**Background**

Geochemists need chemical profiles of the top layer of the deep seabed, taken in place. They need a benthic microprofiler lander: a small frame that a remotely operated vehicle sets on the mud, and which lowers glass microsensors into it. We'll build two a year.

**Goals**

- Carry eleven glass sensors with 8 mm shafts: ten chemical ones 218 mm long and a thermometer 187 mm long.
- Take every tip at least 150 mm below the lander's underside, and carry it at least 150 mm above.
- Move in steps of 0.1 mm or finer, and cover the whole travel within 20 minutes.
- Run for 34 hours at 24 V from its own supply.
- Log the bottom water's oxygen and temperature too, with bought probes.
- Cover no seabed within 100 mm of a sensor.
- Sensors are calibrated in the laboratory with their electronics. On deck, two people fit them, still calibrated, within ten minutes.

**Constraints**

- Depth 6,000 m (600 bar) at 2 °C; deck up to 40 °C. Whatever keeps pressure out is proof-tested at 750 bar.
- At most 900 × 600 × 1,000 mm with lifting gear, and 75 kg in air.
- The mud bears 6 kPa.
- The vehicle's claw carries the lander by a soft grip above it. Allow for a snatch of twice the weight.
- The vehicle has no free power or data line, but can touch the lander with a permanent magnet.
- Parts and making: at most 45,000 euros each, without the glass sensors.
- The maker is a marine institute's workshop. It machines metal and plastics, cuts sheet, welds and assembles electronics. Outside firms offer casting, moulding, printing, forgings, composites, coatings, circuit boards and subsea connectors.

The designer's answer:

**What has to move**

The tips must travel at least 300 mm, from 150 above the underside to 150 below it. The sensors give very small signals, so I don't want long flexing leads between them and their amplifiers. A fixed electronics housing with only the sensors moving would be lighter to drive, but every lead would flex over the whole stroke. So the housing itself moves, with the sensors screwed into its lower cap, and a single cable hangs in a loop. It also makes the calibrated unit that the brief asks for.

That unit is a cylinder of 160 × 306 mm, weighing 183 N. With carriage and saddles I reckon on 220 N. It stands 150 mm behind the front posts and the battery 420 mm behind them, with the guide column between, so the two heavy pieces balance.

**Keeping 600 bar out, or letting it in**

Only the electronics and the start switch need a dry space. Where it holds back the sea, the cylinder's wall is thinnest at its seal seats, which are bored to 126 mm: √3 × 60 × 160² / (160² − 126²) = 274 MPa at 600 bar. Titanium grade 2 yields at 275, so it has nothing left. With a factor of 1.5 it would need 191 mm outside, and the tube would weigh nearly twice as much. Grade 5 yields at 828 MPa, which gives 3.0 at depth and 2.4 at proof pressure. The three small housings, 85 mm outside and 61 inside, see 214 MPa.

The end load on a large cap is 60 MPa × π/4 × 126² = 748 kN. A collar behind the flange carries it onto a step in the tube, at about 130 MPa, so the flange can be thin and the screws only hold the cap. At this volume these tubes and caps are turned from forged blanks.

The battery is another matter. Two 12 V, 18 Ah lead blocks would need a bore of about 184 mm. At the cylinder's wall ratio, that titanium tube alone would weigh 40 kg and break the mass limit. So the blocks lie in oil in a welded polypropylene box, with a bladder open to the sea. Plates are routed and welded; no tool is needed.

The gearmotor runs in oil too. In a dry housing, the sea would push its 6 mm shaft inward with 60 × π/4 × 6² = 1,700 N. In a PVC tube filled with thin oil, held slightly above sea pressure by a small bellows, an ordinary lip seal will do.

**Lowering a cantilever by fractions of a millimetre**

The cylinder's axis lies 155 mm in front of the guide rods, and the pillow blocks stand 80 mm apart in height. Each pair carries 220 × 155 / 80 = 426 N. With friction of 0.2 the two pairs drag 170 N, so lifting takes about 390 N. The screw runs between the rods, 5 mm from their plane, so its thrust adds hardly any tilt.

I choose a Tr12 × 2 screw. A ball screw would run more easily, but it would need a brake; this one has a lead angle of 3.3° and holds itself. The nut and the thrust bearing are each preloaded with 300 N, so that loads up to 300 N either way don't open any play. Lifting in air does; under water, 62 N of buoyancy brings it to 280 N. Those preloads take about 0.67 N m to turn. A gearmotor rated at 0.6 N m, coupled directly, would fall short of that before it moved any load. Through 24 and 100 teeth it gives 0.6 × 100/24 × 0.95 = 2.4 N m. That leaves 1.7 N m, and at about 2.0 N mm per newton the screw pushes 850 N.

The screw turns at 14.4 rpm, or 0.48 mm/s. A step of 0.1 mm is 18° of screw. The gears have 0.25 mm of backlash so that the acetal wheel can swell; at 50 mm radius this is under 2 µm of travel. One head block, bored in one set-up, holds both shafts 62 mm apart.

Sealed reed switches stop the carriage at both ends, 409 mm apart. If one fails, the nut pushes a sprung washer 5 mm onto a steel sleeve, and the motor stalls at about 1,100 N.

**A frame that floods, and feet for mud**

The frame has 6.6 m of tube. In stainless steel with a 1.5 mm wall that is 7.5 kg; in G10 glass-epoxy with 2.5 mm it is 2.8 kg, and it can't corrode. It can't be welded either, so it needs fittings: 24 nylon pieces in nine shapes, the handle included. Nine moulds for 48 pieces a year would eat the cost target, so they are printed in PA12. Those on the tubes are bonded, and most are riveted too. Every tube has a flood hole.

Two G10 plates spread the weight. The front one is cut out on a 235 mm radius to leave the measured mud free. Half of the dry weight on its 0.058 m² is 334 N, or 5.8 kPa. Cylinder, housings and battery box displace 19 litres, which leaves 4.1 kPa.

The bridle has two legs to M12 eye bolts in the front corners and one to a beam across the top rails. The beam is G10, because phenolic laminate breaks at 80 to 100 MPa and I estimate up to 140 at its rope hole in a snatch; G10 holds about 240.

**Fitting on deck**

Two acetal saddles hold the cylinder, each with a hinged strap and a toggle latch. A tongue in the lower saddle runs in a groove of the tube and carries the weight; the upper tongue has play, so the two never fight. Plain acetal on titanium would go slack or tight between a hot deck and deep water. A rubber ring under each strap keeps the latch between an estimated 160 and 410 N, of its rated 500.

**Power, signals and order of assembly**

Three small housings sit in a rack at the back: power, motor drive, and outside probes. This keeps motor currents away from the amplifiers. A 24 V bus with data lines joins them to the cylinder through a moulded splice. The vehicle's magnet closes a reed in a small shell on a rear corner, which starts the run. Connectors, guide, screw, gearmotor, latches and probes are bought.

The frame goes together first, then the column with its motor, the battery, the rack, the carriage and the rope. The cylinder comes last, from the front, with its sensors on. For service it leaves the same way, after its plug is off and the ties at its handle and at the reference electrode are cut.

**Check against the brief**

- Sensors and depth: met. Eleven ports; chemical tips reach 200 mm, the thermometer 169.
- Carried height: met, 209 mm at the lowest tip.
- Steps of 0.1 mm: to be tested. Travel time: 409 / 0.48 = 14 minutes, met on rated speed.
- 34 hours: to be tested. 432 Wh allows a mean of 12.7 W, and less in the cold; the draw has still to be added up.
- Bottom water: met, with an optode and a Pt1000 probe.
- Free seabed: met, 110 mm from the nearest sensor holder to the plate's edge.
- Fitting within ten minutes: to be tested.
- Pressure and temperature: to be tested at 750 bar. The collar roots of the large caps are the most stressed places, at an estimated 460 MPa at depth. The start switch's neck, in grade 2, has a factor of only 1.4 at proof pressure. Connectors and feedthroughs are rated at 600 bar; their makers must first clear 750.
- Size: met standing, 788 × 528 × 882 mm with the rope laid down. Pulled straight, it reaches about 1,070 mm: its end must be shortened, unless the buyer exempts it.
- Mass: about 68 kg by estimate, battery oil included, to be weighed. Should it pass 75, the solid column must be hollowed.
- Mud: met, 4.1 kPa under water.
- Snatch: met by estimate. The rope's short, flat legs keep the lander low but pull about 580 N at an eye, and 1,150 N in a snatch. An M8 eye bolt is rated at only 70 kg sideways, or about 690 N, so both are M12, rated at 170 kg, or about 1,670 N. Their rings' centres stand 39 mm above the middle of the nylon pads, which a snatch therefore bends with 1,150 × cos 19° × 39 mm = 42 N m. I estimate 21 MPa there, of the nylon's 45. These loads are to be reworked at the weighed mass.
- Claw and magnet: to be tested, with a knot of 52 mm in the rope and a reed 5 mm under its shell's top.
- Cost: not costed; to be priced before release. The oil-filled battery and motor, and the printed fittings, serve it.

Some other weak spots stay open. Once the chemical tips are about 167 mm deep, the 17 mm sensor holders enter the mud as well, and the thermometer reaches 150 mm only with them 14 mm in: the buyer must allow that, or they must be shortened. Near the top of the travel, the cylinder's cable reaches up to the rope's knot, which must hang clear of it, on a float that isn't drawn yet. Nothing senses a stone before the glass does; whether it needs a force limit is to be asked of the buyer. Nylon creeps, so the eye bolts' nuts need checking before each cruise. Along their axes, only the latches' grip holds the small housings, which need end stops.

design.py (build123d, millimetres) builds the pieces and their assembly, and ends with product, the parts list, where each made piece names the folder of its shop programs. Its other words: bodies: what moves as one, the first standing still; joins: how the copies of a body hold; joints: a tree, each at 0 in the pose drawn; stops: copies that meet at the end of a range; couples: gears, screws, belts and cables; followers: pushed along until they touch; springs: their two ends; cables: drawn only; order: each copy with the way it comes from, and how far; show: about six seconds of the product at work; digs: goes into the ground; yearly: how many are made in a year; spec: the ratings, loads, sizes and flows of such a product; drives: what moves each axis; tools: tool points with their payload; unit: two parts of one bought reducer or screw. Part 1 of 5:

FILE: design.py
"""Deep-sea sediment a lead screw lowers a titanium cylinder with eleven glass microsensors into the seabed."""

import math
from collections import defaultdict
from functools import cache
from typing import NamedTuple

from build123d import *


INCH = 25.4
UP, DOWN, RIGHT, LEFT, BACK, FRONT = (0, 0, 1), (0, 0, -1), (1, 0, 0), (-1, 0, 0), (0, 1, 0), (0, -1, 0)
SIDES = (-1, 1)
STANDING, HANGING = (Align.CENTER, Align.CENTER, Align.MIN), (Align.CENTER, Align.CENTER, Align.MAX)
COARSE = {3: 0.5, 4: 0.7, 5: 0.8, 6: 1, 8: 1.25}
CLEARANCE = {3: 3.4, 4: 4.5, 5: 5.5, 6: 6.6, 8: 9}
WASHER_T = 1.6  # ISO 7089 M6 and M8, ISO 7093 M6
EDGE_BREAK = 0.3  # on cut edges that a hand or a strap meets


class Bore(NamedTuple):
    """A drilled hole, with its thread, countersink or counterbore."""
    d: float
    depth: float
    tap: float = 0
    tap_depth: float = 0
    pitch: float = 0
    sink: float = 0
    seat: float = 0
    seat_depth: float = 0
    reamed: bool = False


def clear(thread, depth, **more):
    return Bore(CLEARANCE[thread], depth, **more)


def tapped(thread, length, pitch=0, depth=0):
    pitch = pitch or COARSE[thread]
    return Bore(round(thread - pitch, 1), depth or length + 3 * pitch, thread, length, pitch)


def polar(radius, angle, z=0):
    return Vector(radius * math.cos(math.radians(angle)), radius * math.sin(math.radians(angle)), z)


def frame(at, z=UP, x=None):
    return Plane(origin=at, z_dir=z, x_dir=x).location


def spot(place, *point):
    """A point of a placed piece, in the product's coordinates."""
    return (place * Pos(*point)).position


def seats(holes, *places, lift=0):
    """Where screws stand over the holes of placed pieces; lift is measured out of the hole's mouth."""
    return [place * frame(at, -Vector(along)) * Pos(0, 0, lift) for place in places for at, along, _ in holes]


def turned_over(places):
    return [place * Rot(180, 0, 0) for place in places]


# ---- Tube frame ----
FRAME_X, FRAME_Y = 550, 424  # post centres
SIDE_Y = FRAME_Y / 2
LOW_Z, TOP_Z = 122, 793  # rail axes
TUBE_D, TUBE_WALL = 1.25 * INCH, 2.5
TUBE_R = TUBE_D / 2
SOCKET_D, FITTING_D, ARM, TUBE_STOP, LEAD_IN = 32.1, 39, 86, 22, 0.6
FITTING_R = FITTING_D / 2
HUB_D, HUB_H = 39.6, 50  # the lower corner's sleeve round the post
FITTING_BLEND, MOUTH_R, GLUE_HOLE_D, GLUE_HOLE_AT = 4, 1, 2, 50
WEB_T, WEB_BEAD, WEB_REACH, GUSSET_REACH, KNEE = 6, 8, 73, 70, (34, 62)
EYE_OFFSET, EYE_SEAT = 36, 7
EYE_PAD_T, EYE_PAD_REACH, EYE_BUSH_D, EYE_BUSH_BORE, EYE_FLANGE_D, EYE_FLANGE_T, EYE_GAP = 18, 83, 18, 13, 30, 3, 0.3  # two steel bushes clamp the corner's pad by their flanges, and their ends stand so far apart
EYE_PAD_TOP, EYE_BUSH_L = EYE_SEAT - EYE_FLANGE_T, (EYE_PAD_T - EYE_GAP) / 2
RIVET_HOLE, RIVET_FLAT_D, RIVET_SEAT, RIVET_GRIP = 4.1, 9, 18.9, 5.7
RAIL_RIVET, POST_RIVET, FOOT_RIVET_Z = 50, 47, 78
FLOOD_D, FLOOD_AT, FLOOD_Z = 5, 110, 180  # every tube floods
PLATE_T, PLATE_HALF = 5, 260
FRONT_PLATE_X, FRONT_PLATE_CHAMFER, BAY_R, BAY_X = (-100, 40), 20, 235, 210
REAR_PLATE_X, REAR_PLATE_CHAMFER = (-54, 138), 36
FOOT_D, FOOT_FLOOR, FOOT_RIM, FOOT_RIM_H, FOOT_STOP = 104, 4, 4, 9, 8
FOOT_H = LOW_Z - HUB_H / 2 - PLATE_T
FOOT_RIB_T, FOOT_RIB_H, FORK_AT, FORK_R, FORK_ROOT, FORK_HOLE = 3.5, 64, 41, 8, 27, 5
FOOT_BOLT_XY, FOOT_HOLE_D = 23, 11
POST_FROM, POST_TO = PLATE_T + FOOT_STOP, TOP_Z - TUBE_STOP
SLEEVE_L, LUG_FACE, LUG_T, LUG_REACH, LUG_R = 66, 6, 9, 32, 13
RING_SLEEVE_L, RING_SLEEVE_X, RING_D, RING_BORE, RING_OUT = 59, 411, 37, 28, 21
BEAM_X, BEAM_T, BEAM_H, BEAM_END, BEAM_SLIT, BEAM_CAP_H, BEAM_SCREW_Y = 382, 20, 45, 30, 1, 30, 23
BEAM_PIN, BEAM_PIN_L = 3, 24  # takes the rope's pull along the rail
SPACER_SLEEVE_L = FRAME_X - ARM - BEAM_X - BEAM_T
BEAM_STUD_Y, BEAM_TIE_Y = 135, (-31, 63)
BEAM_NOTCH_W, BEAM_NOTCH_H, BEAM_NOTCH_R = 48, 9, 5  # over the top clamp block
ROPE_D, ROPE_LAY, ROPE_HOLE_D, ROPE_HOLE_Y, ROPE_HOLE_Z = 13, 48, 14, (1, 25), 28
ROPE_EDGE, ROPE_BED, ROUTER_PILOT = 4, (-12, 38), 3  # the edges that the rope bears on are rounded

# ---- Column and guide ----
COLUMN_FACE, COLUMN, COLUMN_R, BOX_WALL, BOX_R = 314, INCH, 1, 3, 3
BAR_W, CROSS_BAR_H, UPPER_BAR_H, BAR_HALF, MITRE = 1.5 * INCH, 1.25 * INCH, INCH, 192, 45
LUG_Y = SIDE_Y - LUG_REACH
CROSS_BAR_X, CROSS_BAR_TOP = COLUMN_FACE + BAR_W / 2, LOW_Z - LUG_FACE
SCREW_X, BLOCK_HALF, BLOCK_W, BLOCK_H, BLOCK_SCREW_Y = 300, 14, 74, 22, 29
RAIL_FROM, RAIL_L, RAIL_BASE_W, RAIL_BASE_T, RAIL_NECK = 105, 660, 29, 4, 3
RAIL_TO = RAIL_FROM + RAIL_L
COLUMN_RELIEF = 1  # the head block seats on the rail's end alone; the column ends so far under it
COLUMN_TO = RAIL_TO - COLUMN_RELIEF
ROD_D, ROD_Y, ROD_X = 10, 20, 305
RAIL_SCREW_Z = [RAIL_FROM + 60 + 135 * k for k in range(5)]
UPPER_BAR_X, UPPER_LUG_X = SCREW_X - BLOCK_HALF - BAR_W / 2, 259
UPPER_BAR_Z = TOP_Z - LUG_FACE - UPPER_BAR_H / 2
HEAD_TOP, HEAD_WIDE_TO, HEAD_TONGUE_W, HEAD_FILLET = RAIL_TO + BLOCK_H, 22, 40, 8  # the latches' levers swing past the tongue
BUSH_L, BUSH_FLANGE = 10, 1

# ---- Drive ----
LEAD, SCREW_D, SCREW_ROOT, JOURNAL_D = 2, 12, 9.5, 8  # Tr12 x 2
THREAD_FROM, THREAD_TO, SCREW_FROM, SCREW_TO = 194, 676, 90, 811
SUPPORT_D, SUPPORT_T = 14, 1.2  # DIN 988 ring
DISC_SPRING_D, DISC_SPRING_BORE, DISC_SPRING_T, DISC_SPRING_FREE, DISC_SPRING_FITTED = 16, 8.2, 0.6, 1.05, 0.8  # DIN 2093 B
PRELOAD_Z = HEAD_TOP + BUSH_FLANGE + SUPPORT_T + DISC_SPRING_FITTED  # a pair of them pulls the screw's shoulder onto its thrust bush with 300 N
ADJUSTER, ADJUSTER_ROOM = 6, 1.5  # an M6 lock nut, sunk in the wheel, sets them: half a turn from where the end float is gone
BUFFER_T, BUFFER_D, BUFFER_BORE = 1.52, 16, 9.7
SPRING_D, SPRING_WIRE, SPRING_COILS, SPRING_FREE = 16, 1.8, 14, 92
SPRING_FROM = RAIL_FROM + BUSH_FLANGE + WASHER_T
SPRING_L = THREAD_FROM - BUFFER_T - SPRING_FROM
OVERRUN, STOP_D, STOP_BORE = 5, 12, 9.5  # a buffer washer gives so far, then it lands on a sleeve inside its spring
STOP_L = SPRING_L - OVERRUN - 1
MODULE, WHEEL_TEETH, PINION_TEETH = 1, 100, 24
BACKLASH = 0.25  # leaves room for the acetal wheel to grow, wet and on a hot deck
MOTOR_X = SCREW_X + MODULE * (WHEEL_TEETH + PINION_TEETH) / 2
WHEEL_Z, WHEEL_HUB_D, WHEEL_HUB_H, WHEEL_FACE, WHEEL_PIN = PRELOAD_Z + DISC_SPRING_FITTED + SUPPORT_T, 30, 10, 8, 3
WHEEL_RECESS_D, WHEEL_FLOOR, WHEEL_SLOT_W, WHEEL_SLOT_H, WHEEL_PIN_H, WHEEL_PIN_L = 19, 9, 3.1, 6, 3.5, 28  # the wheel slides on its drive pin
JOURNAL_TO = WHEEL_Z + WHEEL_FLOOR - ADJUSTER_ROOM
PINION_Z, PINION_HUB_D, PINION_HUB_H, PINION_FACE, PINION_PIN = HEAD_TOP + BUSH_FLANGE, 16, 13, 11, 2
PIN_H = 5
SHAFT_D, SHAFT_FLAT, SHAFT_OUT = 6, 2.5, 16  # the gearmotor's shaft
GEARBOX_D, GEARBOX_L, CAN_L, ENCODER_L, BOSS_D, BOSS_H, GEARBOX_PCD = 28, 33, 38, 13, 16, 2, 22
STEM_D, COUPLING_D, COUPLING_H, COUPLING_BORE, COUPLING_GAP, SET_SCREW_H = 5.98, 14, 32, 13.5, 3, 7
SEAL_D, SEAL_W, SEAL_SEAT, SEAL_WALL, SEAL_PASS = 16, 7, 7.3, 2.5, 8
PILOT_D, PILOT_H, MOTOR_SCREW_Y = 34, 2, 12.5
PILOT_RELIEF = 0.3  # the motor head seats on its pilot's face, where the screws pull; its shoulder stands so far clear of the head block
PILOT_L = PILOT_H + PILOT_RELIEF


class Cap(NamedTuple):
    """An end cap: its flange, then its spigot with the O-ring grooves, measured from the shoulder.
    Its screws go into or through a collar that is wider than the O-rings, which therefore never touch the screws' holes.
    On a pressure housing that collar lands on a step in the tube and bears the end load; the flange stays a seam's width clear."""
    od: float
    flange: float
    bore: float
    spigot: float
    grooves: tuple
    cord: float
    collar: float
    collar_l: float
    seam: float = 0

    @property
    def height(self):
        return self.flange + self.spigot

    @property
    def land(self):
        return self.flange + self.collar_l

    @property
    def tube_end(self):
        return self.flange + self.seam

    @property
    def root(self):
        return self.bore - {2: 3, 3: 4.6}[self.cord]

    @property
    def groove_w(self):
        return {2: 2.8, 3: 4}[self.cord]

    @property
    def mouth(self):
        """The tube's bore from its end to the sealing length, as diameter and depth."""
        step = self.land - self.tube_end if self.seam else self.collar_l + COLLAR_EDGE
        relief = [(self.collar + 2 * COLLAR_EDGE, 0), (self.collar, COLLAR_EDGE), (self.collar, step)]
        ramp = round(self.cord / 2 / math.tan(math.radians(SEAL_LEAD_IN)), 1)
        return list(dict.fromkeys([*relief, (self.bore + self.cord, step), (self.bore, step + ramp)]))


SPIGOT_PLAY, CAP_EDGE, CAP_LEAD, COLLAR_EDGE, SEAL_LEAD_IN = 0.1, 0.8, 1, 0.5, 20
CAP_SEAM, CAP_ROOT_R = 0.2, 1.2  # the radius lies between a loaded collar and its spigot
MOTOR_TUBE_D, MOTOR_TUBE_BORE, MOTOR_TUBE_L, TUBE_SCREW = 1.5 * INCH, 31, 147, 6
MOTOR_CAP = Cap(MOTOR_TUBE_D, 10, MOTOR_TUBE_BORE, 19, (14.5,), 2, 33, 9)
MOTOR_HEAD = MOTOR_CAP._replace(flange=24, spigot=22)
MOTOR_TOP = RAIL_TO + PILOT_H
MOTOR_FACE = MOTOR_TOP - MOTOR_HEAD.height
MOTOR_TUBE_Z = MOTOR_TOP - MOTOR_HEAD.flange - MOTOR_TUBE_L
OIL_PORT_Z, OIL_SEAT_D, OIL_SEAT_DEPTH, OIL_WAY_W, OIL_WAY_DEPTH = 16.5, 13, 1.2, 5, 3.5  # in the motor head
COMPENSATOR_D, COMPENSATOR_L = 24, 56
DRIVE_SHAFT_Z = MOTOR_FACE + COUPLING_GAP
DRIVE_SHAFT_L = PINION_Z + PINION_HUB_H + PINION_FACE - DRIVE_SHAFT_Z

# ---- Carriage ----
CARRIAGE_X, CARRIAGE_T, CARRIAGE_W, CARRIAGE_Z = 285, 11, 73, (450, 568)
CHANNEL_W, CHANNEL_DEPTH = 18, 5  # clears the screw and its springs
PILLOW_Z, PILLOW_L, PILLOW_H, PILLOW_INNER, PILLOW_SCREW_Y = (466, 546), 32, 17, 13, 30
NUT_Z, NUT_L, NUT_W, NUT_DEPTH, NUT_R, NUT_PLAY, NUT_SCREW_Z = 545, 32, 22, 24, 4, 0.1, (535, 546)
FOLLOWER_D, FOLLOWER_L = 17, 41  # the nut's second half, sprung against the first
REED_ENDS = (THREAD_FROM - NUT_Z + NUT_L / 2 + FOLLOWER_L, THREAD_TO - NUT_Z - NUT_L / 2)
STROKE = tuple(end + s * OVERRUN for end, s in zip(REED_ENDS, SIDES))
MAGNET_Y, MAGNET_Z, REED_X, REED_SIZE, REED_PITCH = 31, 506, 321, (12, 21, 28), 20
REED_REACH = 6  # a reed opens so far before the magnet is level with it
REED_Z = [MAGNET_Z + end + s * REED_REACH for end, s in zip(REED_ENDS, SIDES)]
ADAPTER_T, ADAPTER_Z, ADAPTER_R = 19, (428, 585), 3
ADAPTER_GRIP, ADAPTER_SLEEVE_HOLE = 0.15, 9.6  # the screws squeeze the acetal so far, then they bear on steel sleeves
SADDLE_Z, SADDLE_T, SADDLE_D, SADDLE_SCREW_Y = (439, 566), 22, 176, 20
LATCH_ANGLE, PAD_R, PAD_SPAN, SLIT_W, SLIT_AT = -124, 93, (-38, 34), 6, 12
HINGE_PAD_SPAN, HINGE_HOLES, HINGE_L, HINGE_W, HINGE_T = (-17, 41), (12, 23), 56, 20, 1.5  # opposite the latch
STRAP_LUG_ANGLE, STRAP_LUG_REACH, STRAP_LUG_W, SADDLE_FILLET, SADDLE_TIE_X, SADDLE_TIE_HALF = 160, 108, 22, 8, 103, 45.6
LATCH_HOLES, HOOK_AT, CATCH_HOLE_X, CATCH_PITCH = (-10, -28), 19.5, 8, 11  # toggle latch 60 x 20
BAIL_FREE, BAIL_RATE = 18, 200  # its sprung bail is stretched from this reach to the hook, in N/mm: 300 N round a clamp block, 270 N round a lined saddle

# ---- Sensor cylinder ----
CYLINDER_X, CYLINDER_Z, CYLINDER_D, CYLINDER_H, CYLINDER_TURN = 150, 326, 160, 306, 39
CYLINDER_BORE, CYLINDER_SEAT, CYLINDER_SEAT_L, CYLINDER_COLLAR, CYLINDER_COLLAR_L = 116, 126, 40.5, 156, 14
SENSOR_CAP = TOP_CAP = Cap(CYLINDER_D, 14, CYLINDER_SEAT, 40, (22, 31), 3, CYLINDER_COLLAR, CYLINDER_COLLAR_L, CAP_SEAM)
CYLINDER_TOP, CYLINDER_L = CYLINDER_Z + CYLINDER_H, CYLINDER_H - SENSOR_CAP.tube_end - TOP_CAP.tube_end
CAP_PCD, CAP_SCREWS = 149, 6
CAP_JACKS, JACK_PCD = 3, 144  # M5 threads between the screws push a cap out of its seat
TONGUE_H, TONGUE_DEPTH, TONGUE_PLAY, SADDLE_GAP, JAW_LEAD = 6, 1.5, 1, 1, 1  # a tongue in each saddle runs in a groove of the tube
LINER_CORD, LINER_AT, LINER_GROOVE_W, TUBE_GROOVE_D = 4, 4, 5.5, 155.6  # an O-ring on the tube lines each saddle and its strap
SADDLE_BORE, TONGUE_D, TONGUE_TOP = CYLINDER_D + 2 * SADDLE_GAP, CYLINDER_D - 2 * TONGUE_DEPTH, TONGUE_H - SADDLE_T / 2
TUBE_GROOVES = [(z - CYLINDER_Z - SENSOR_CAP.tube_end + middle, width) for z, slack in zip(SADDLE_Z, (0, TONGUE_PLAY / 2))  # the lower tongue carries; the upper one is free
                for middle, width in ((TONGUE_TOP + slack - (TONGUE_H + TONGUE_PLAY) / 2, TONGUE_H + TONGUE_PLAY), (LINER_AT, LINER_GROOVE_W))]
PORT_TURN, OUTER_PORT_R, INNER_PORT_R, HALF_PITCH = 26, 58, 24, 22.5
PORTS = [*[(OUTER_PORT_R, 45 * k) for k in range(8)], *[(INNER_PORT_R, HALF_PITCH + 120 * k) for k in range(3)]]
BULB_GAPS = (HALF_PITCH, 180 - HALF_PITCH, 270 - HALF_PITCH)  # the inner bulbs point between the outer holders
REFERENCE_PORT, PURGE_PORT = (46, -82), (38, -150)
FEED_HEX_H, FEED_SPIGOT, FEED_STUD = 4, 10, 9
SWIVEL_D, SWIVEL_L, SWIVEL_BORE_L, SWIVEL_GAP = 13, 4.5, 5, 0.5  # a holder seals on this land, anywhere in the last turn of its thread
SWIVEL_CORD, SWIVEL_ROOT, SWIVEL_GROOVE_AT, SWIVEL_GROOVE_W = 1.5, 10.8, 2.7, 2
PORT_DEPTH, WIRE_WAY_D, WIRE_WAY_R = 16, 3.5, 56  # the outer ports are blind; their wires go on inside the O-rings
HOLDER_D, HOLDER_L, HOLDER_THREAD, HOLDER_THREAD_L, HOLDER_CHAMBER, HOLDER_CHAMBER_L, HOLDER_BORE = 17, 60, 10, 11, 9, 40, 8.2
GLAND_AT, GLAND_D, GLAND_W = 4, 11.2, 2.8
NIPPLE_D, NIPPLE_WALL, NIPPLE_FROM, NIPPLE_L, NIPPLE_DROP = 4, 0.8, 6, 16, 13.5
BULB_FROM, BULB_L, BULB_D = 12, 50, 17
GLASS_D, GLASS_SHAFT, GLASS_TAPER, THERMISTOR_L = 8, 94, 177, 187
GLASS_L = 218  # reaches 200 mm into the sediment
HANDLE_SPAN, HANDLE_H, HANDLE_W, HANDLE_T, HANDLE_FOOT = CAP_PCD * math.sin(math.radians(60)), 42, 22, 9, 5
WRAP_T, WRAPS = 0.4, ((347, 18), (368, 59))  # tape: lower edge and width
PATCHES = {"Black patch": (504, 19, -82, 60), "Yellow patch": (512, 30, -165, 50)}  # tape: lower edge, width, first angle and sweep
REFERENCE_D, REFERENCE_AT, REFERENCE_Z, REFERENCE_BANDS = 14, (11.5, 13.25), (-53, 47), (-38, 22)  # on the lower latch's bail; its ties are cut before that latch is opened
BOARD_T, DISC_D, DISC_HOLE_R, STANDOFF_H, SHIELD_T = 1.6, 106, 42, 30, 1.52
DISC_HOLES = [polar(DISC_HOLE_R, 90 * k - HALF_PITCH) for k in range(4)]
INPUT_R, BUS_IN, BUS_OUT, BUS_R, LOGGER_PLUG = 42, 52, 83, 34, (0, -8)  # sockets on the round boards
INPUT_ANGLES = [HALF_PITCH + 90 * k for k in range(4)]
REFERENCE_INPUT, THERMISTOR_INPUT = INPUT_ANGLES[1:3]  # on the logger board
STACK = [SENSOR_CAP.height + sum((STANDOFF_H + t) for t in (BOARD_T, BOARD_T, BOARD_T, SHIELD_T, BOARD_T)[:k]) for k in range(6)]


class Connector(NamedTuple):
    """A wet-mate connector: its bulkhead thread and hexagon, its body, its locking sleeve and the plug's tail."""
    thread: float
    pitch: float
    stud: float
    flats: float
    body: float
    sleeve: float
    sleeve_l: float
    tail: float
    tail_d: float


HEX_H, NECK_L = 9, 14
SMALL = Connector(11.11, 1.27, 12.7, 19, 15.5, 23, 47, 80, 9)  # port 7/16-20 UNF
LARGE = Connector(15.875, 1.411, 15, 24, 25, 35.5, 55, 90, 11)  # port 5/8-18 UNF
MINI = Connector(8, 1, 9, 12, 10.5, 16, 30, 52, 6)  # port M8 x 1, under the start switch
CONNECTORS = {"Mini": MINI, "Small": SMALL, "Large": LARGE}

# ---- Small housings and their rack ----
POD_X, POD_Z, POD_FACE_Y, POD_D, POD_L, RACK_Y = 454, (499, 620, 741), (-98, -83, -83), 85, 130, -21
POD_BORE, POD_COLLAR, POD_COLLAR_L = 61, 76, 10.5
POD_NAMES = ("power", "motor", "interface")
POD_CAP = Cap(POD_D, 6, POD_BORE, 30, (18, 25), 3, POD_COLLAR, POD_COLLAR_L, CAP_SEAM)
POD_TUBE_L = POD_L - 2 * POD_CAP.tube_end
POD_ANGLES, JACK_R, POD_PORT_X, POD_LARGE_X, SINK_M4 = (90, 210, 330), 39.7, 20, 17, 9.6
POD_BOARD_D, POD_HOLE_R, POD_STANDOFF_H, POD_NOTCH_D = 59, 24, 15, 6
POD_SOCKETS = {"bus": (0, -21), "left": (-19, 3), "right": (19, 3), "battery": (0, 13)}
MID_BAR_W, MID_BAR_H, MID_BAR_WALL, MID_BAR_Z = 0.75 * INCH, 1.25 * INCH, 2, 468
UPRIGHT_T, UPRIGHT_W, UPRIGHT_Z, UPRIGHT_SCREW_Y = INCH / 4, 1.25 * INCH, (441, 797), 9
UPRIGHT_X = FRAME_X - LUG_FACE - MID_BAR_W - UPRIGHT_T
SPACER_D, SPACER_WALL = 0.625 * INCH, 4.5
CRUSH_D, CRUSH_WALL, CRUSH_HOLE = 0.375 * INCH, 1.5, 9.8  # sleeves that carry the bolts' load through the box tubes
CLAMP_Y, CLAMP_T, CLAMP_LEFT, CLAMP_HALF, CLAMP_CORNER, CLAMP_SLIT_Z = RACK_Y - 24, 32, 60, 58, 8, 25
CLAMP_RIGHT, CLAMP_SCREW_Y, CLAMP_SCREW_Z = UPRIGHT_X - POD_X, -5, 44

# ---- Battery ----
BATTERY_X, BATTERY_Z = 420, LOW_Z + FITTING_R
BOX_W, BOX_L, BOX_CORNER, FLOOR_T, SIDE_T, END_T, WALL_H = 104, 448, 6, 10, 6, 10, 190
REBATE, REBATE_PLAY = 2, 0.1  # locate the walls for welding
WALL_Z = BATTERY_Z + FLOOR_T - REBATE
FLANGE_T, LID_T, LID_W, LID_L, LID_EDGE, BEAD_W, BEAD_H = 5, 20, 142, 486, 10, 4, 4
GASKET_CORD, GASKET_R, GASKET_GROOVE_W, GASKET_GROOVE_DEPTH = 5, 12, INCH / 4, 3.8  # an O-ring over the walls' outer faces
FLANGE_Z = WALL_Z + WALL_H - REBATE
LID_Z = FLANGE_Z + FLANGE_T
LID_BOLTS = [((LID_W - 2 * LID_EDGE) * (i / 3 - 0.5), (LID_L - 2 * LID_EDGE) * (j / 5 - 0.5)) for j in range(6) for i in range(4) if i in (0, 3) or j in (0, 5)]
CELL_SIZE, CELL_Y, CELL_R, CELL_POCKET, CELL_PLAY, TERMINAL = (77, 181, 167), (-120, 65), 4, 4, 1.6, (22, 78)
CELL_Z = BATTERY_Z + FLOOR_T - CELL_POCKET
CHOCK_W, CHOCK_L, CHOCK_H = INCH, 40, LID_Z - CELL_Z - CELL_SIZE[2] - CELL_PLAY / 2
VALVE_AT, BLADDER_AT, OUTLET_AT, OUTLET_HOLE = (32, 195), (-13, 185), (176, 92), 16  # bladder and outlet
BLADDER_SIZE, BLADDER_WALL = (62, 10, 165), 1.5  # as fitted, nearly empty
TRAY_T, TRAY_W, TRAY_L, TRAY_ARM_W, TRAY_ARM_Y, TRAY_BOLT_X, TRAY_EDGE = 3.42, LID_W, 370, 30, 85, 23, 13
TRAY_Z, TRAY_SPACER_D, TRAY_SPACER_WALL, TRAY_GRIP = LOW_Z + TUBE_R, INCH / 2, 2, 0.3
TRAY_SPACER_L = TUBE_D - TRAY_GRIP
LONG_STRAP_Y, SHORT_STRAP_Y, STRAP_W, STRAP_T = (153.5,), (-115, 10, 61), 9, 1.6
STRAP_HEAD, STRAP_HEAD_AT, STRAP_TAIL = (20, 13, 7), 62, 48  # so far up from the cross bar

# ---- Start switch, outside sensors and ties ----
SWITCH_D, SWITCH_H, SWITCH_FLATS, SWITCH_HEX_H = 25, 58, 22, 14
SWITCH_STUD, SWITCH_BORE, SWITCH_BORE_L, SWITCH_HOLE, SWITCH_BOSS_D, REED_D, REED_L = 19, 6.2, 72, 16.5, 29, 6, 25
SWITCH_GRIP, SWITCH_NUT_PLAY = 10, 0.5
OPTODE_D, OPTODE_ANGLE, OPTODE_Z, OPTODE_L, OPTODE_HEAD, OPTODE_PLUG = 36, 122, 230, 70, 36, 84
OPTODE_NECK, OPTODE_GRIP_D, OPTODE_GRIP_L, OPTODE_GROOVES, OPTODE_SCREW = 15, 26, 27, (6, 14), (130, 18)  # its plug's ribs; the screw's angle and height
PROBE_D, PROBE_ANGLE, PROBE_Z, PROBE_L, PROBE_TAIL = 25, 32, 150, 96, 22
LEAD_D, BUNDLE_D, BUNDLE_ANGLE, TIE_W, TIE_T = 8, 20, 150, 4.8, 1.3
OPTODE_TIE_Z, OPTODE_TAPE_Z, PROBE_TIE_Z, TOP_TIE_Z, TAPE_W = (266, 312.5), (299, 326), 220, 696, 19
DECK_ANGLE, DECK_Z = 200, 640  # the deck lead's plug
FRONT_TIE_Z, REAR_TIE_Z, RAIL_TIE_X, INLINE_Z = (338, 642), (524, 583, 645, 676), (96, 199), 422

# ---- Holes: mouth, direction, size ----
RIVET = Bore(RIVET_HOLE, 6)
FLOOD = Bore(FLOOD_D, 6)
POST_RIVETS = [((0, -TUBE_R, z), BACK, RIVET) for z in (FOOT_RIVET_Z, LOW_Z, TOP_Z - POST_RIVET)]
FRONT_POST_HOLES = [*POST_RIVETS, ((0, TUBE_R, FLOOD_Z), FRONT, FLOOD)]
REAR_POST_HOLES = [*FRONT_POST_HOLES, ((TUBE_R, 0, MID_BAR_Z), LEFT, Bore(RIVET_HOLE, TUBE_D + 2))]
LOW_END_RAIL_HOLES = [((FLOOD_AT, 0, -TUBE_R), UP, FLOOD)]
LOW_SIDE_RAIL_HOLES = [*LOW_END_RAIL_HOLES, ((CROSS_BAR_X, 0, TUBE_R), DOWN, RIVET)]
TOP_SIDE_RAIL_HOLES = [*LOW_END_RAIL_HOLES, *[((x, 0, TUBE_R), DOWN, RIVET) for x in (RAIL_RIVET, UPPER_LUG_X, FRAME_X - RAIL_RIVET)],
                       ((BEAM_X + BEAM_T / 2, 0, -TUBE_R), UP, Bore(BEAM_PIN, 6))]
TOP_FRONT_RAIL_HOLES = [*LOW_END_RAIL_HOLES, *[((x, 0, TUBE_R), DOWN, RIVET) for x in (RAIL_RIVET, FRAME_Y - RAIL_RIVET)]]
TOP_REAR_RAIL_HOLES = [*TOP_FRONT_RAIL_HOLES, ((SIDE_Y + RACK_Y, -TUBE_R, 0), BACK, RIVET)]
FRONT_PLATE_HOLES = [((-FOOT_BOLT_XY, s * (SIDE_Y - FOOT_BOLT_XY), 0), UP, clear(6, PLATE_T, sink=13.5)) for s in SIDES]
REAR_PLATE_HOLES = [((FOOT_BOLT_XY, s * (SIDE_Y - FOOT_BOLT_XY), 0), UP, clear(6, PLATE_T, sink=13.5)) for s in SIDES]
BEAM_HOLES = [((BEAM_T / 2, s * SIDE_Y + t * BEAM_SCREW_Y, BEAM_SLIT / 2), UP, tapped(5, 18)) for s in SIDES for t in SIDES]
BEAM_STUD_TAPS = [((BEAM_T / 2, s * BEAM_STUD_Y, BEAM_H), DOWN, tapped(5, 10)) for s in SIDES]
BEAM_CAP_HOLES = [((BEAM_T / 2, t * BEAM_SCREW_Y, -BEAM_CAP_H), UP, clear(5, BEAM_CAP_H + 1)) for t in SIDES]
BEAM_PIN_HOLE = [((BEAM_T / 2, 0, -BEAM_CAP_H), UP, Bore(BEAM_PIN, BEAM_CAP_H - TUBE_R + 1))]

CROSS_BAR_LUGS = [((0, s * LUG_Y, CROSS_BAR_H / 2), DOWN, clear(6, 5)) for s in SIDES]
CROSS_BAR_BOLTS = [((BAR_W / 2, s * BLOCK_SCREW_Y, RAIL_FROM - BLOCK_H / 2 - CROSS_BAR_TOP + CROSS_BAR_H / 2), LEFT, clear(6, BAR_W + 2)) for s in SIDES]
UPPER_BAR_LUGS = [((UPPER_LUG_X - UPPER_BAR_X, s * LUG_Y, UPPER_BAR_H / 2), DOWN, clear(6, 5)) for s in SIDES]
UPPER_BAR_BOLTS = [((-BAR_W / 2, s * BLOCK_SCREW_Y, 0), RIGHT, clear(6, BAR_W + 2)) for s in SIDES]
COLUMN_RAIL_TAPS = [((-COLUMN / 2, 0, z), RIGHT, tapped(5, 10)) for z in RAIL_SCREW_Z]
COLUMN_REED_TAPS = [((REED_X - COLUMN_FACE - COLUMN / 2, COLUMN / 2, z + s * REED_PITCH / 2), FRONT, tapped(3, 5.5)) for z in REED_Z for s in SIDES]
RAIL_HOLES = [((COLUMN_FACE - RAIL_BASE_T, 0, z), RIGHT, clear(5, RAIL_BASE_T, sink=11.2)) for z in RAIL_SCREW_Z]
ROD_TAPS = [((ROD_X, s * ROD_Y, z), way, tapped(5, 12)) for z, way in ((RAIL_FROM, UP), (RAIL_TO, DOWN)) for s in SIDES]
BUSH_BORE = [((0, 0, BLOCK_H), DOWN, Bore(JOURNAL_D + 2, BLOCK_H, sink=10.8, reamed=True))]
ROD_HOLES = [((ROD_X - SCREW_X, s * ROD_Y, BLOCK_H), DOWN, clear(5, BLOCK_H)) for s in SIDES]
FOOT_BLOCK_BOLTS = [((-BLOCK_HALF, s * BLOCK_SCREW_Y, BLOCK_H / 2), RIGHT, clear(6, 2 * BLOCK_HALF, seat=11, seat_depth=6.5)) for s in SIDES]
FOOT_BLOCK_SPARES = [*[((-9, s * 12, BLOCK_H), DOWN, Bore(4, 6)) for s in SIDES], ((-BLOCK_HALF, -16, 7), RIGHT, Bore(5, 6))]
HEAD_BLOCK_TAPS = [((-BLOCK_HALF, s * BLOCK_SCREW_Y, UPPER_BAR_Z - RAIL_TO), RIGHT, tapped(6, 12)) for s in SIDES]
MOTOR_BOLTS = [((MOTOR_X - SCREW_X, s * MOTOR_SCREW_Y, BLOCK_H), DOWN, clear(4, BLOCK_H)) for s in SIDES]
STEM_BORE = [((MOTOR_X - SCREW_X, 0, BLOCK_H), DOWN, Bore(SHAFT_D + 2, BLOCK_H, sink=8.8, reamed=True))]
HEAD_POCKETS = [(polar(GEARBOX_PCD / 2, 45 + 90 * k, PILOT_H) + (MOTOR_X - SCREW_X, 0, 0), UP, Bore(6.5, 4)) for k in range(4)]
GEARBOX_BOLTS = [(polar(GEARBOX_PCD / 2, 45 + 90 * k), UP, clear(3, MOTOR_HEAD.height + 1)) for k in range(4)]
GEARBOX_TAPS = [(polar(GEARBOX_PCD / 2, 45 + 90 * k), DOWN, tapped(3, 5, depth=5)) for k in range(4)]
MOTOR_HEAD_TAPS = [((0, s * MOTOR_SCREW_Y, 0), UP, tapped(4, 6.5)) for s in SIDES]
MOTOR_SPIGOT_TAPS, MOTOR_CAP_TAPS = [[((0, s * cap.collar / 2, cap.flange + TUBE_SCREW), (0, -s, 0), bore) for s in SIDES]
                                     for cap, bore in ((MOTOR_HEAD, tapped(3, 5, depth=6.5)), (MOTOR_CAP, tapped(3, 6.5)))]
MOTOR_TUBE_HOLES = [((0, s * MOTOR_TUBE_D / 2, z), (0, -s, 0), clear(3, 4)) for z in (TUBE_SCREW, MOTOR_TUBE_L - TUBE_SCREW) for s in SIDES]
OIL_PORTS = [((0, s * MOTOR_TUBE_D / 2, OIL_PORT_Z), (0, -s, 0), tapped(8, 14.5, 1)._replace(seat=OIL_SEAT_D, seat_depth=OIL_SEAT_DEPTH)) for s in SIDES]
WHEEL_RECESS = [((0, 0, WHEEL_HUB_H + WHEEL_FACE), DOWN, Bore(WHEEL_RECESS_D, WHEEL_HUB_H + WHEEL_FACE - WHEEL_FLOOR))]
PINION_PIN_HOLE = [((0, -PINION_HUB_D / 2, PIN_H), BACK, Bore(PINION_PIN, PINION_HUB_D + 1))]
SET_SCREW_TAP = [((COUPLING_D / 2, 0, SET_SCREW_H), LEFT, tapped(3, 6, depth=7))]
STEM_PIN_HOLE = [((0, -SHAFT_D / 2, PINION_Z + PIN_H - DRIVE_SHAFT_Z), BACK, Bore(PINION_PIN, SHAFT_D + 1))]

PILLOW_SPOTS = [(s * PILLOW_SCREW_Y, z) for z in PILLOW_Z for s in SIDES]
CARRIAGE_BOLTS = [((CARRIAGE_T, y, z), LEFT, clear(6, CARRIAGE_T)) for y, z in PILLOW_SPOTS]
MAGNET_TAP = [((CARRIAGE_T, MAGNET_Y, MAGNET_Z), LEFT, tapped(5, CARRIAGE_T + 2))]
NUT_LOCK_TAP = [(((CARRIAGE_T - CHANNEL_DEPTH) / 2, 0, CARRIAGE_Z[1]), DOWN, tapped(3, 8.5))]  # a set screw presses the nut onto its window's sill
ADAPTER_BOLTS = [((-ADAPTER_T, y, z), RIGHT, Bore(ADAPTER_SLEEVE_HOLE, ADAPTER_T)) for y, z in PILLOW_SPOTS]
NUT_BOLTS = [((-ADAPTER_T, 0, z), RIGHT, clear(3, ADAPTER_T, seat=6.5, seat_depth=5.5)) for z in NUT_SCREW_Z]
NUT_TAPS = [((CARRIAGE_X - SCREW_X, 0, z - NUT_Z), RIGHT, tapped(3, 7.5, depth=7.5)) for z in NUT_SCREW_Z]
SADDLE_BOLTS = [((0, s * SADDLE_SCREW_Y, z), LEFT, clear(6, ADAPTER_T, seat=11, seat_depth=6.5)) for z in SADDLE_Z for s in SIDES]
SADDLE_BACK = CARRIAGE_X - ADAPTER_T - CYLINDER_X
SADDLE_TAPS = [((SADDLE_BACK, s * SADDLE_SCREW_Y, 0), LEFT, tapped(6, 20)) for s in SIDES]
LATCH_BASE_HOLES = [((x, 0, 1), DOWN, clear(3, 1)) for x in LATCH_HOLES]
CATCH_HOLES = [((HOOK_AT + CATCH_HOLE_X, s * CATCH_PITCH / 2, 1), DOWN, clear(3, 1)) for s in SIDES]
SADDLE_OPENING = polar(1, LATCH_ANGLE - 90)  # the way that the cylinder leaves its saddles
SADDLE_LATCH, SADDLE_HINGE = [frame(polar(PAD_R, angle), polar(1, angle), SADDLE_OPENING) for angle in (LATCH_ANGLE, LATCH_ANGLE + 180)]
LEAF_HOLES = {s: [((SLIT_AT + s * x, 0, HINGE_T), DOWN, clear(3, HINGE_T)) for x in HINGE_HOLES] for s in SIDES}
CLAMP_LATCH = frame((-CLAMP_LEFT, CLAMP_T / 2, CLAMP_SLIT_Z - SLIT_AT), LEFT, UP)


def taps_under(fitting, holes):
    return [(spot(fitting, x, y, 0), -Plane(fitting).z_dir, tapped(3, 8.5)) for (x, y, _), _, _ in holes]


def port(connector, cap, at=(0, 0, 0)):
    return at, UP, tapped(connector.thread, connector.stud + 2.5, connector.pitch, cap.height + 1)


SADDLE_FITTING_TAPS = [*taps_under(SADDLE_LATCH, LATCH_BASE_HOLES), *taps_under(SADDLE_HINGE, LEAF_HOLES[-1])]
STRAP_TAPS = [*taps_under(SADDLE_LATCH, CATCH_HOLES), *taps_under(SADDLE_HINGE, LEAF_HOLES[1])]
CLAMP_LATCH_TAPS = taps_under(CLAMP_LATCH, [*LATCH_BASE_HOLES, *CATCH_HOLES])

CAP_SPOTS = [polar(CAP_PCD / 2, 360 * k / CAP_SCREWS) for k in range(CAP_SCREWS)]
CYLINDER_STEP = SENSOR_CAP.land - SENSOR_CAP.tube_end
CYLINDER_TAPS = [(p + (0, 0, z), way, tapped(4, 14)) for z, way in ((CYLINDER_STEP, UP), (CYLINDER_L - CYLINDER_STEP, DOWN)) for p in CAP_SPOTS]
CAP_BOLTS = [(p, UP, clear(4, SENSOR_CAP.land + 1)) for p in CAP_SPOTS]
SENSOR_PORTS = [(polar(r, PORT_TURN + a), UP, tapped(8, 11, 1, PORT_DEPTH if r == OUTER_PORT_R else SENSOR_CAP.height + 1)) for r, a in PORTS]
WIRE_WAYS = [(polar(WIRE_WAY_R, PORT_TURN + a, SENSOR_CAP.height), DOWN, Bore(WIRE_WAY_D, SENSOR_CAP.height - PORT_DEPTH + 1)) for r, a in PORTS if r == OUTER_PORT_R]
JACK_SPOTS = [polar(JACK_PCD / 2, 180 / CAP_SCREWS + 360 * k / CAP_JACKS) for k in range(CAP_JACKS)]
JACK_HOLES = [*[(p, UP, tapped(5, SENSOR_CAP.flange + 2)) for p in JACK_SPOTS], *[(p + (0, 0, SENSOR_CAP.land), DOWN, clear(5, SENSOR_CAP.collar_l)) for p in JACK_SPOTS]]
STANDOFF_TAPS = [(p.rotate(Axis.Z, PORT_TURN) + (0, 0, SENSOR_CAP.height), DOWN, tapped(4, 10)) for p in DISC_HOLES]
TOP_CAP_PORTS = [port(SMALL, TOP_CAP), *[(polar(*p), UP, tapped(8, 11, 1, TOP_CAP.height + 1)) for p in (REFERENCE_PORT, PURGE_PORT)]]
HOLDER_SIDE_HOLE = [((HOLDER_D / 2, 0, -NIPPLE_DROP), LEFT, Bore(NIPPLE_D + 0.1, 5))]
MOTOR_CAP_PORT = [port(SMALL, MOTOR_CAP)]

POD_TUBE_HOLES = [(polar(POD_D / 2, a, z), polar(-1, a), clear(4, 6, sink=SINK_M4)) for z in (TUBE_SCREW - CAP_SEAM, POD_TUBE_L - TUBE_SCREW + CAP_SEAM) for a in POD_ANGLES]
POD_CAP_HOLES = [*[(polar(POD_CAP.collar / 2, a, POD_CAP.flange + TUBE_SCREW), polar(-1, a), tapped(4, 7.5)) for a in POD_ANGLES],
                 *[(polar(JACK_R, a), UP, tapped(3, POD_CAP.flange + 1.5)) for a in POD_ANGLES]]  # locking screws, then jacking holes
POD_STANDOFF_TAPS = [(polar(POD_HOLE_R, a, POD_CAP.height), DOWN, tapped(3, 7.5)) for a in POD_ANGLES]
BOARD_CAP_PORTS = [port(SMALL, POD_CAP, (s * POD_PORT_X, 0, 0)) for s in SIDES]
BUS_CAP_PORTS = [port(SMALL, POD_CAP)]
POWER_CAP_PORTS = [port(SMALL, POD_CAP, (-POD_PORT_X, 0, 0)), port(LARGE, POD_CAP, (POD_LARGE_X, 0, 0))]
CLAMP_TAPS = [((CLAMP_RIGHT, RACK_Y + CLAMP_SCREW_Y - CLAMP_Y, s * CLAMP_SCREW_Z), LEFT, tapped(6, 16)) for s in SIDES]
CLAMP_RELIEF = [((CLAMP_RIGHT, RACK_Y - CLAMP_Y, TOP_Z - LUG_REACH - POD_Z[-1]), LEFT, clear(6, 30))]  # for the tip of the rack's top screw
UPRIGHT_BOLTS = [((UPRIGHT_T, CLAMP_SCREW_Y, z + s * CLAMP_SCREW_Z), LEFT, clear(6, UPRIGHT_T + 1, sink=13.5)) for z in POD_Z for s in SIDES]
UPRIGHT_TAPS = [((UPRIGHT_T, y, z), LEFT, tapped(6, UPRIGHT_T + 2.5)) for y, z in ((-UPRIGHT_SCREW_Y, MID_BAR_Z), (UPRIGHT_SCREW_Y, MID_BAR_Z), (0, TOP_Z - LUG_REACH))]
MID_BAR_LUGS = [((-MID_BAR_W / 2, s * LUG_Y, 0), RIGHT, clear(6, MID_BAR_W + 2)) for s in SIDES]
MID_BAR_BOLTS = [((MID_BAR_W / 2, RACK_Y + s * UPRIGHT_SCREW_Y, 0), LEFT, clear(6, MID_BAR_W + 2)) for s in SIDES]
CROSS_BAR_SLEEVES, UPPER_BAR_SLEEVES = [[(at, along, Bore(CRUSH_HOLE, BOX_WALL + 1)) for at, along, _ in bolts] for bolts in (CROSS_BAR_BOLTS, UPPER_BAR_BOLTS)]
MID_BAR_SLEEVES = [(at, along, Bore(CRUSH_HOLE, MID_BAR_WALL + 1)) for at, along, _ in (*MID_BAR_LUGS, *MID_BAR_BOLTS)]

FLANGE_HOLES = [((x, y, FLANGE_T), DOWN, clear(6, FLANGE_T)) for x, y in LID_BOLTS]
LID_HOLES = [((x, y, LID_T), DOWN, clear(6, LID_T)) for x, y in LID_BOLTS]
LID_PORTS = [((*at, LID_T), DOWN, tapped(12, LID_T + 3.5, 1.5)) for at in (VALVE_AT, BLADDER_AT)]

SWITCH_PORT = [((0, 0, -SWITCH_STUD), UP, tapped(MINI.thread, MINI.stud + 2, MINI.pitch))]
TRAY_BOLTS = [((FRAME_X - BATTERY_X + t * TRAY_BOLT_X, s * TRAY_ARM_Y, TRAY_T), DOWN, clear(8, TRAY_T)) for s in SIDES for t in SIDES]


# ---- Features that many pieces share ----
def drill(holes):
    """Cuts holes into the part that is being built; threads stand at their major diameter."""
    for at, along, bore in holes:
        with Locations(frame(at, -Vector(along))):
            for d, depth in ((bore.d, bore.depth), (bore.tap, bore.tap_depth), (bore.seat, bore.seat_depth)):
                if d:
                    Cylinder(d / 2, depth, align=HANGING, mode=Mode.SUBTRACT)
            if bore.sink:
                Cone(0, bore.sink / 2, bore.sink / 2, align=HANGING, mode=Mode.SUBTRACT)


def ring(od, bore, z, height, mode=Mode.ADD):
    with BuildSketch(Plane.XY.offset(z)) as section:
        Circle(od / 2)
        Circle(bore / 2, mode=Mode.SUBTRACT)
    extrude(section.sketch, height, mode=mode)


def revolved(*outline, mode=Mode.ADD):
    """Adds the body that an outline of (radius, z) sweeps about z."""
    with BuildSketch(Plane.XZ) as section:
        Polygon(*outline, align=None)
    revolve(section.sketch, Axis.Z, mode=mode)


def end_edges(part, end):
    """The round edges at the lower (0) or upper (-1) end, smallest first."""
    return part.edges().filter_by(GeomType.CIRCLE).group_by(Axis.Z)[end].sort_by(SortBy.RADIUS)


def socket(mouth, outward, depth):
    """A seat for the frame tube, with its lead-in."""
    with Locations(frame(mouth, outward)):
        Cylinder(SOCKET_D / 2, depth, align=HANGING, mode=Mode.SUBTRACT)
        Cone(SOCKET_D / 2, SOCKET_D / 2 + LEAD_IN, LEAD_IN, align=HANGING, mode=Mode.SUBTRACT)


def rivet_seat(on_axis, outward):
    with Locations(frame(Vector(on_axis) + Vector(outward) * RIVET_SEAT, outward)):
        Cylinder(RIVET_FLAT_D / 2, 2, align=STANDING, mode=Mode.SUBTRACT)
        Cylinder(RIVET_HOLE / 2, 5, align=HANGING, mode=Mode.SUBTRACT)


def web(plane, first, second, bead=0):
    """A gusset between two arms of a fitting, which reaches so far along each; a round bead stiffens its free edge."""
    with BuildSketch(plane) as outline:
        Polygon((0, 0), (first, 0), (first, TUBE_R), (TUBE_R, second), (0, second), align=None)
    extrude(outline.sketch, WEB_T / 2, both=True)
    if bead:
        a, b = [plane.from_local_coords(p) for p in ((first - bead / 2, TUBE_R), (TUBE_R, second - bead / 2))]
        with Locations(frame((a + b) / 2, b - a, plane.z_dir)):
            Cylinder(bead / 2, (b - a).length + bead)


def blend_arms(fitting):
    """Rounds the mitres between a fitting's arms, and the rims of their mouths."""
    rims = [e for e in fitting.edges().filter_by(GeomType.CIRCLE) if e.is_closed]
    fillet(rims, MOUTH_R)
    fillet([e for e in fitting.edges() if e.geom_type in (GeomType.ELLIPSE, GeomType.BSPLINE)], FITTING_BLEND)


def frame_tube(plane, start, end, holes):
    with BuildPart() as tube:
        with BuildSketch(plane.offset(start)):
            Circle(TUBE_R)
            Circle(TUBE_R - TUBE_WALL, mode=Mode.SUBTRACT)
        extrude(amount=end - start)
        drill(holes)
    return tube.part


def box_section(plane, width, height, wall):
    with BuildSketch(plane) as section:
        RectangleRounded(width, height, BOX_R)
        Rectangle(width - 2 * wall, height - 2 * wall, mode=Mode.SUBTRACT)
    return section.sketch


def mitred_bar(height, holes):
    """Box tube along y, cut back underneath so that a spanner reaches the nuts."""
    with BuildPart() as bar:
        extrude(box_section(Plane.XZ, BAR_W, height, BOX_WALL), BAR_HALF, both=True)
        for s in SIDES:
            split(bisect_by=Plane((0, s * BAR_HALF, height / 2), z_dir=(0, -s, math.tan(math.radians(MITRE)))))
        drill(holes)
    return bar.part


def end_cap(cap, holes):
    with BuildPart() as part:
        Cylinder(cap.od / 2, cap.flange, align=STANDING)
        Cylinder((cap.bore - SPIGOT_PLAY) / 2, cap.height, align=STANDING)
        chamfer(end_edges(part, 0), CAP_EDGE)
        chamfer(end_edges(part, -1), CAP_LEAD)
        r = (cap.collar - SPIGOT_PLAY) / 2
        revolved((0, cap.flange), (r, cap.flange), (r, cap.land - COLLAR_EDGE), (r - COLLAR_EDGE, cap.land), (0, cap.land))
        if cap.seam:
            chamfer(part.edges().filter_by(GeomType.CIRCLE).filter_by_position(Axis.Z, cap.flange - 0.1, cap.flange + 0.1).sort_by(SortBy.RADIUS)[-1], EDGE_BREAK)
            fillet(part.edges().filter_by(GeomType.CIRCLE).filter_by_position(Axis.Z, cap.land - 0.1, cap.land + 0.1).sort_by(SortBy.RADIUS)[0], CAP_ROOT_R)
        for z in cap.grooves:
            ring(cap.od, cap.root, cap.flange + z - cap.groove_w / 2, cap.groove_w, Mode.SUBTRACT)
        drill(holes)
    return part.part


def cap_seats(cap, length, depth):
    """Bores a tube's two ends for that cap."""
    outline = [(0, 0), *[(d / 2, z) for d, z in cap.mouth], (cap.bore / 2, depth), (0, depth)]
    revolved(*outline, mode=Mode.SUBTRACT)
    revolved(*[(r, length - z) for r, z in outline[::-1]], mode=Mode.SUBTRACT)


def gear_outline(teeth, z):
    """Involute teeth, 20 degrees, with one centred on +x."""
    pitch, pressure = MODULE * teeth / 2, math.radians(20)
    base, root, tip = pitch * math.cos(pressure), pitch - 1.25 * MODULE, pitch + MODULE
    involute = lambda r: math.tan(a := math.acos(min(base / r, 1))) - a
    half = lambda r: math.degrees((math.pi * MODULE - BACKLASH) / (4 * pitch) + involute(pitch) - involute(r))
    radii = (root, pitch - 0.1 * MODULE, tip)
    edges = []
    for k in range(teeth):
        at, step = 360 * k / teeth, 360 / teeth
        rising, falling = [polar(r, at - half(r), z) for r in radii], [polar(r, at + half(r), z) for r in radii[::-1]]
        edges += [Edge.make_three_point_arc(*rising), Edge.make_line(rising[-1], falling[0]), Edge.make_three_point_arc(*falling),
                  Edge.make_line(falling[-1], polar(root, at + step - half(root), z))]
    return Face(Wire(edges))


def gear(teeth, hub_d, hub_h, face, bore, holes):
    with BuildPart() as wheel:
        Cylinder(hub_d / 2, hub_h, align=STANDING)
        chamfer(end_edges(wheel, 0), 0.5)
        extrude(gear_outline(teeth, hub_h), face, UP)
        drill([((0, 0, 0), UP, Bore(bore, hub_h + face, sink=bore + 0.8)), *holes])
    return wheel.part


def tube_piece(d, wall, length):
    with BuildPart() as piece:
        ring(d, d - 2 * wall, 0, length)
    return piece.part


def disc(d, thickness, holes, hole_d):
    with BuildPart() as plate:
        Cylinder(d / 2, thickness, align=STANDING)
        with Locations(*holes):
            Hole(hole_d / 2)
    return plate.part


# ---- Frame: laminate tube in bonded and riveted nylon fittings ----
def make_front_post():
    return frame_tube(Plane.XY, POST_FROM, POST_TO, FRONT_POST_HOLES)


def make_rear_post():
    return frame_tube(Plane.XY, POST_FROM, POST_TO, REAR_POST_HOLES)


def make_low_side_rail():
    return frame_tube(Plane.YZ, TUBE_STOP, FRAME_X - TUBE_STOP, LOW_SIDE_RAIL_HOLES)


def make_top_side_rail():
    return frame_tube(Plane.YZ, TUBE_STOP, FRAME_X - TUBE_STOP, TOP_SIDE_RAIL_HOLES)


def make_low_end_rail():
    return frame_tube(Plane.YZ, TUBE_STOP, FRAME_Y - TUBE_STOP, LOW_END_RAIL_HOLES)


def make_top_front_rail():
    return frame_tube(Plane.YZ, TUBE_STOP, FRAME_Y - TUBE_STOP, TOP_FRONT_RAIL_HOLES)


def make_top_rear_rail():
    return frame_tube(Plane.YZ, TUBE_STOP, FRAME_Y - TUBE_STOP, TOP_REAR_RAIL_HOLES)


@cache
def top_corner():
    with BuildPart() as corner:
        Sphere(FITTING_R + 0.2, rotation=(35, 25, 0))
        for way in (RIGHT, BACK, DOWN):
            with Locations(frame((0, 0, 0), way)):
                Cylinder(FITTING_R, ARM, align=STANDING)
        blend_arms(corner)
        with BuildSketch(Plane.XY.offset(EYE_PAD_TOP)):
            Polygon((0, 0), (EYE_PAD_REACH, 0), (EYE_PAD_REACH, FITTING_R + 1), (FITTING_R + 1, EYE_PAD_REACH), (0, EYE_PAD_REACH), align=None)
        extrude(amount=-EYE_PAD_T)
        web(Plane(x_dir=RIGHT, z_dir=BACK, origin=(0, 0, 0)), GUSSET_REACH, GUSSET_REACH + 5, WEB_BEAD)
        web(Plane(x_dir=BACK, z_dir=LEFT, origin=(0, 0, 0)), *KNEE)
        for way in (RIGHT, BACK, DOWN):
            socket(Vector(way) * ARM, way, ARM - TUBE_STOP)
        rivet_seat((RAIL_RIVET, 0, 0), UP)
        rivet_seat((0, RAIL_RIVET, 0), UP)
        rivet_seat((0, 0, -POST_RIVET), FRONT)
    return corner.part


@cache
def make_top_corner_left():
    """The near eye pulls 580 N when the instrument hangs still, and 1150 N in a snatch, 19 degrees above the rails: 21 MPa in the pad, of the nylon's 45."""
    with BuildPart() as corner:
        add(top_corner())
        drill([((EYE_OFFSET, EYE_OFFSET, EYE_PAD_TOP), DOWN, Bore(EYE_BUSH_D + 0.2, EYE_PAD_T, sink=EYE_BUSH_D + 1.4))])
    return corner.part


def make_top_corner_right():
    with BuildPart() as corner:
        add(make_top_corner_left())
        mirror(about=Plane.XZ, mode=Mode.REPLACE)
    return corner.part


def make_switch_corner():
    """The switch's nut lies in a pocket that keeps it from turning; the shell is tightened by its own hexagon."""
    with BuildPart() as corner:
        add(top_corner())
        with Locations((EYE_OFFSET, EYE_OFFSET, 0)):
            Cylinder(SWITCH_BOSS_D / 2, EYE_SEAT, align=STANDING)
            Hole(SWITCH_HOLE / 2)
        with BuildSketch(Plane.XY.offset(EYE_SEAT - SWITCH_GRIP)):
            with Locations((EYE_OFFSET, EYE_OFFSET)):
                RegularPolygon((LARGE.flats + SWITCH_NUT_PLAY) / 2, 6, major_radius=False)
        extrude(amount=-EYE_PAD_T, mode=Mode.SUBTRACT)
        mirror(about=Plane.XZ, mode=Mode.REPLACE)
    return corner.part


def make_eye_bush():
    """Both flanges seat even on the thinnest printed pad. The eye's lock nut is tightened to 10.5 N m: 4.4 kN, or 11 MPa on the nylon."""
    with BuildPart() as bush:
        Cylinder(EYE_FLANGE_D / 2, EYE_FLANGE_T, align=STANDING)
        Cylinder(EYE_BUSH_D / 2, EYE_BUSH_L, align=HANGING)
        chamfer([*end_edges(bush, 0), *end_edges(bush, -1)], 0.5)
        Hole(EYE_BUSH_BORE / 2)
    return bush.part


def make_low_corner():
    with BuildPart() as corner:
        Cylinder(HUB_D / 2, HUB_H, rotation=(0, 0, 225))
        for way in (RIGHT, BACK):
            with Locations(frame((0, 0, 0), way)):
                Cylinder(FITTING_R, ARM, align=STANDING)
        blend_arms(corner)
        web(Plane.XY, WEB_REACH, WEB_REACH, WEB_BEAD)
        for way in (RIGHT, BACK):
            socket(Vector(way) * ARM, way, ARM - TUBE_STOP)
            with Locations(Vector(way) * GLUE_HOLE_AT):  # the rail's glue is injected here
                Hole(GLUE_HOLE_D / 2)
        for way in (UP, DOWN):
            socket(Vector(way) * HUB_H / 2, way, HUB_H / 2 + 1)
        rivet_seat((0, 0, 0), FRONT)
    return corner.part


def make_foot():
    with BuildPart() as foot:
        with BuildSketch() as ribs:  # each rib forks round a drain hole
            with BuildSketch(mode=Mode.PRIVATE) as rib:
                with Locations((FORK_AT, 0)):
                    Circle(FORK_R)
                Polygon((0, -FOOT_RIB_T / 2), (FORK_ROOT, -FOOT_RIB_T / 2), (FORK_AT - 3, 0.7 - FORK_R), (FORK_AT - 3, FORK_R - 0.7), (FORK_ROOT, FOOT_RIB_T / 2), (0, FOOT_RIB_T / 2), align=None)
                with Locations((FORK_AT, 0)):
                    Circle(FORK_R - 2.5, mode=Mode.SUBTRACT)
                Polygon((FORK_ROOT + 2, 0), (FORK_AT - 2.5, 3.2 - FORK_R), (FORK_AT - 2.5, FORK_R - 3.2), align=None, mode=Mode.SUBTRACT)
            with PolarLocations(0, 4):
                add(rib.sketch)
        extrude(amount=FOOT_RIB_H)
        Cone(FOOT_D / 2 + 3, FITTING_R - 1, FOOT_RIB_H, align=STANDING, rotation=(0, 0, 45), mode=Mode.INTERSECT)
        revolved((0, 0), (FOOT_D / 2, 0), (FOOT_D / 2, FOOT_RIM_H - 1.5), (FOOT_D / 2 - 1.5, FOOT_RIM_H), (FOOT_D / 2 - FOOT_RIM, FOOT_RIM_H),
                 (FOOT_D / 2 - FOOT_RIM, FOOT_FLOOR), (FITTING_R + 2, FOOT_FLOOR), (FITTING_R, FOOT_FLOOR + 3), (FITTING_R, FOOT_H), (0, FOOT_H))
        socket((0, 0, FOOT_H), UP, FOOT_H - FOOT_STOP)
        with GridLocations(2 * FOOT_BOLT_XY, 2 * FOOT_BOLT_XY, 2, 2):
            Hole(FOOT_HOLE_D / 2)
        with PolarLocations(FORK_AT, 4):
            Hole(FORK_HOLE / 2)
        rivet_seat((0, 0, FOOT_RIVET_Z - PLATE_T), FRONT)
    return foot.part


def make_lug_sleeve():
    with BuildPart() as sleeve:
        Cylinder(FITTING_R, SLEEVE_L, rotation=(0, 90, 0))
        with BuildSketch(Plane.XY.offset(-LUG_FACE)):
            with Locations((0, LUG_REACH)):
                Circle(LUG_R)
            Polygon((3 - SLEEVE_L / 2, 0), (SLEEVE_L / 2 - 3, 0), (SLEEVE_L / 2 - 3, FITTING_R + 1), (0.7 * LUG_R, LUG_REACH + 0.7 * LUG_R), (-0.7 * LUG_R, LUG_REACH + 0.7 * LUG_R), (3 - SLEEVE_L / 2, FITTING_R + 1), align=None)
        extrude(amount=LUG_T)
        with Locations((0, LUG_REACH, 0)):
            Hole(CLEARANCE[6] / 2)
        for way in (RIGHT, LEFT):
            socket(Vector(way) * SLEEVE_L / 2, way, SLEEVE_L / 2 + 1)
        rivet_seat((0, 0, 0), UP)
    return sleeve.part


def make_ring_sleeve():
    """A tee with its branch cut short; the battery rests on it."""
    with BuildPart() as sleeve:
        Cylinder(FITTING_R, RING_SLEEVE_L, rotation=(0, 90, 0))
        with Locations(frame((0, 0, 0), FRONT)):
            Cylinder(RING_D / 2, RING_OUT, align=STANDING)
            Cylinder(RING_BORE / 2, RING_OUT, align=STANDING, mode=Mode.SUBTRACT)
        for way in (RIGHT, LEFT):
            socket(Vector(way) * RING_SLEEVE_L / 2, way, RING_SLEEVE_L / 2 + 1)
    return sleeve.part


def make_spacer_sleeve():
    with BuildPart() as sleeve:
        Cylinder(FITTING_R, SPACER_SLEEVE_L)
        for way in (UP, DOWN):
            socket(Vector(way) * SPACER_SLEEVE_L / 2, way, SPACER_SLEEVE_L / 2 + 1)
    return sleeve.part
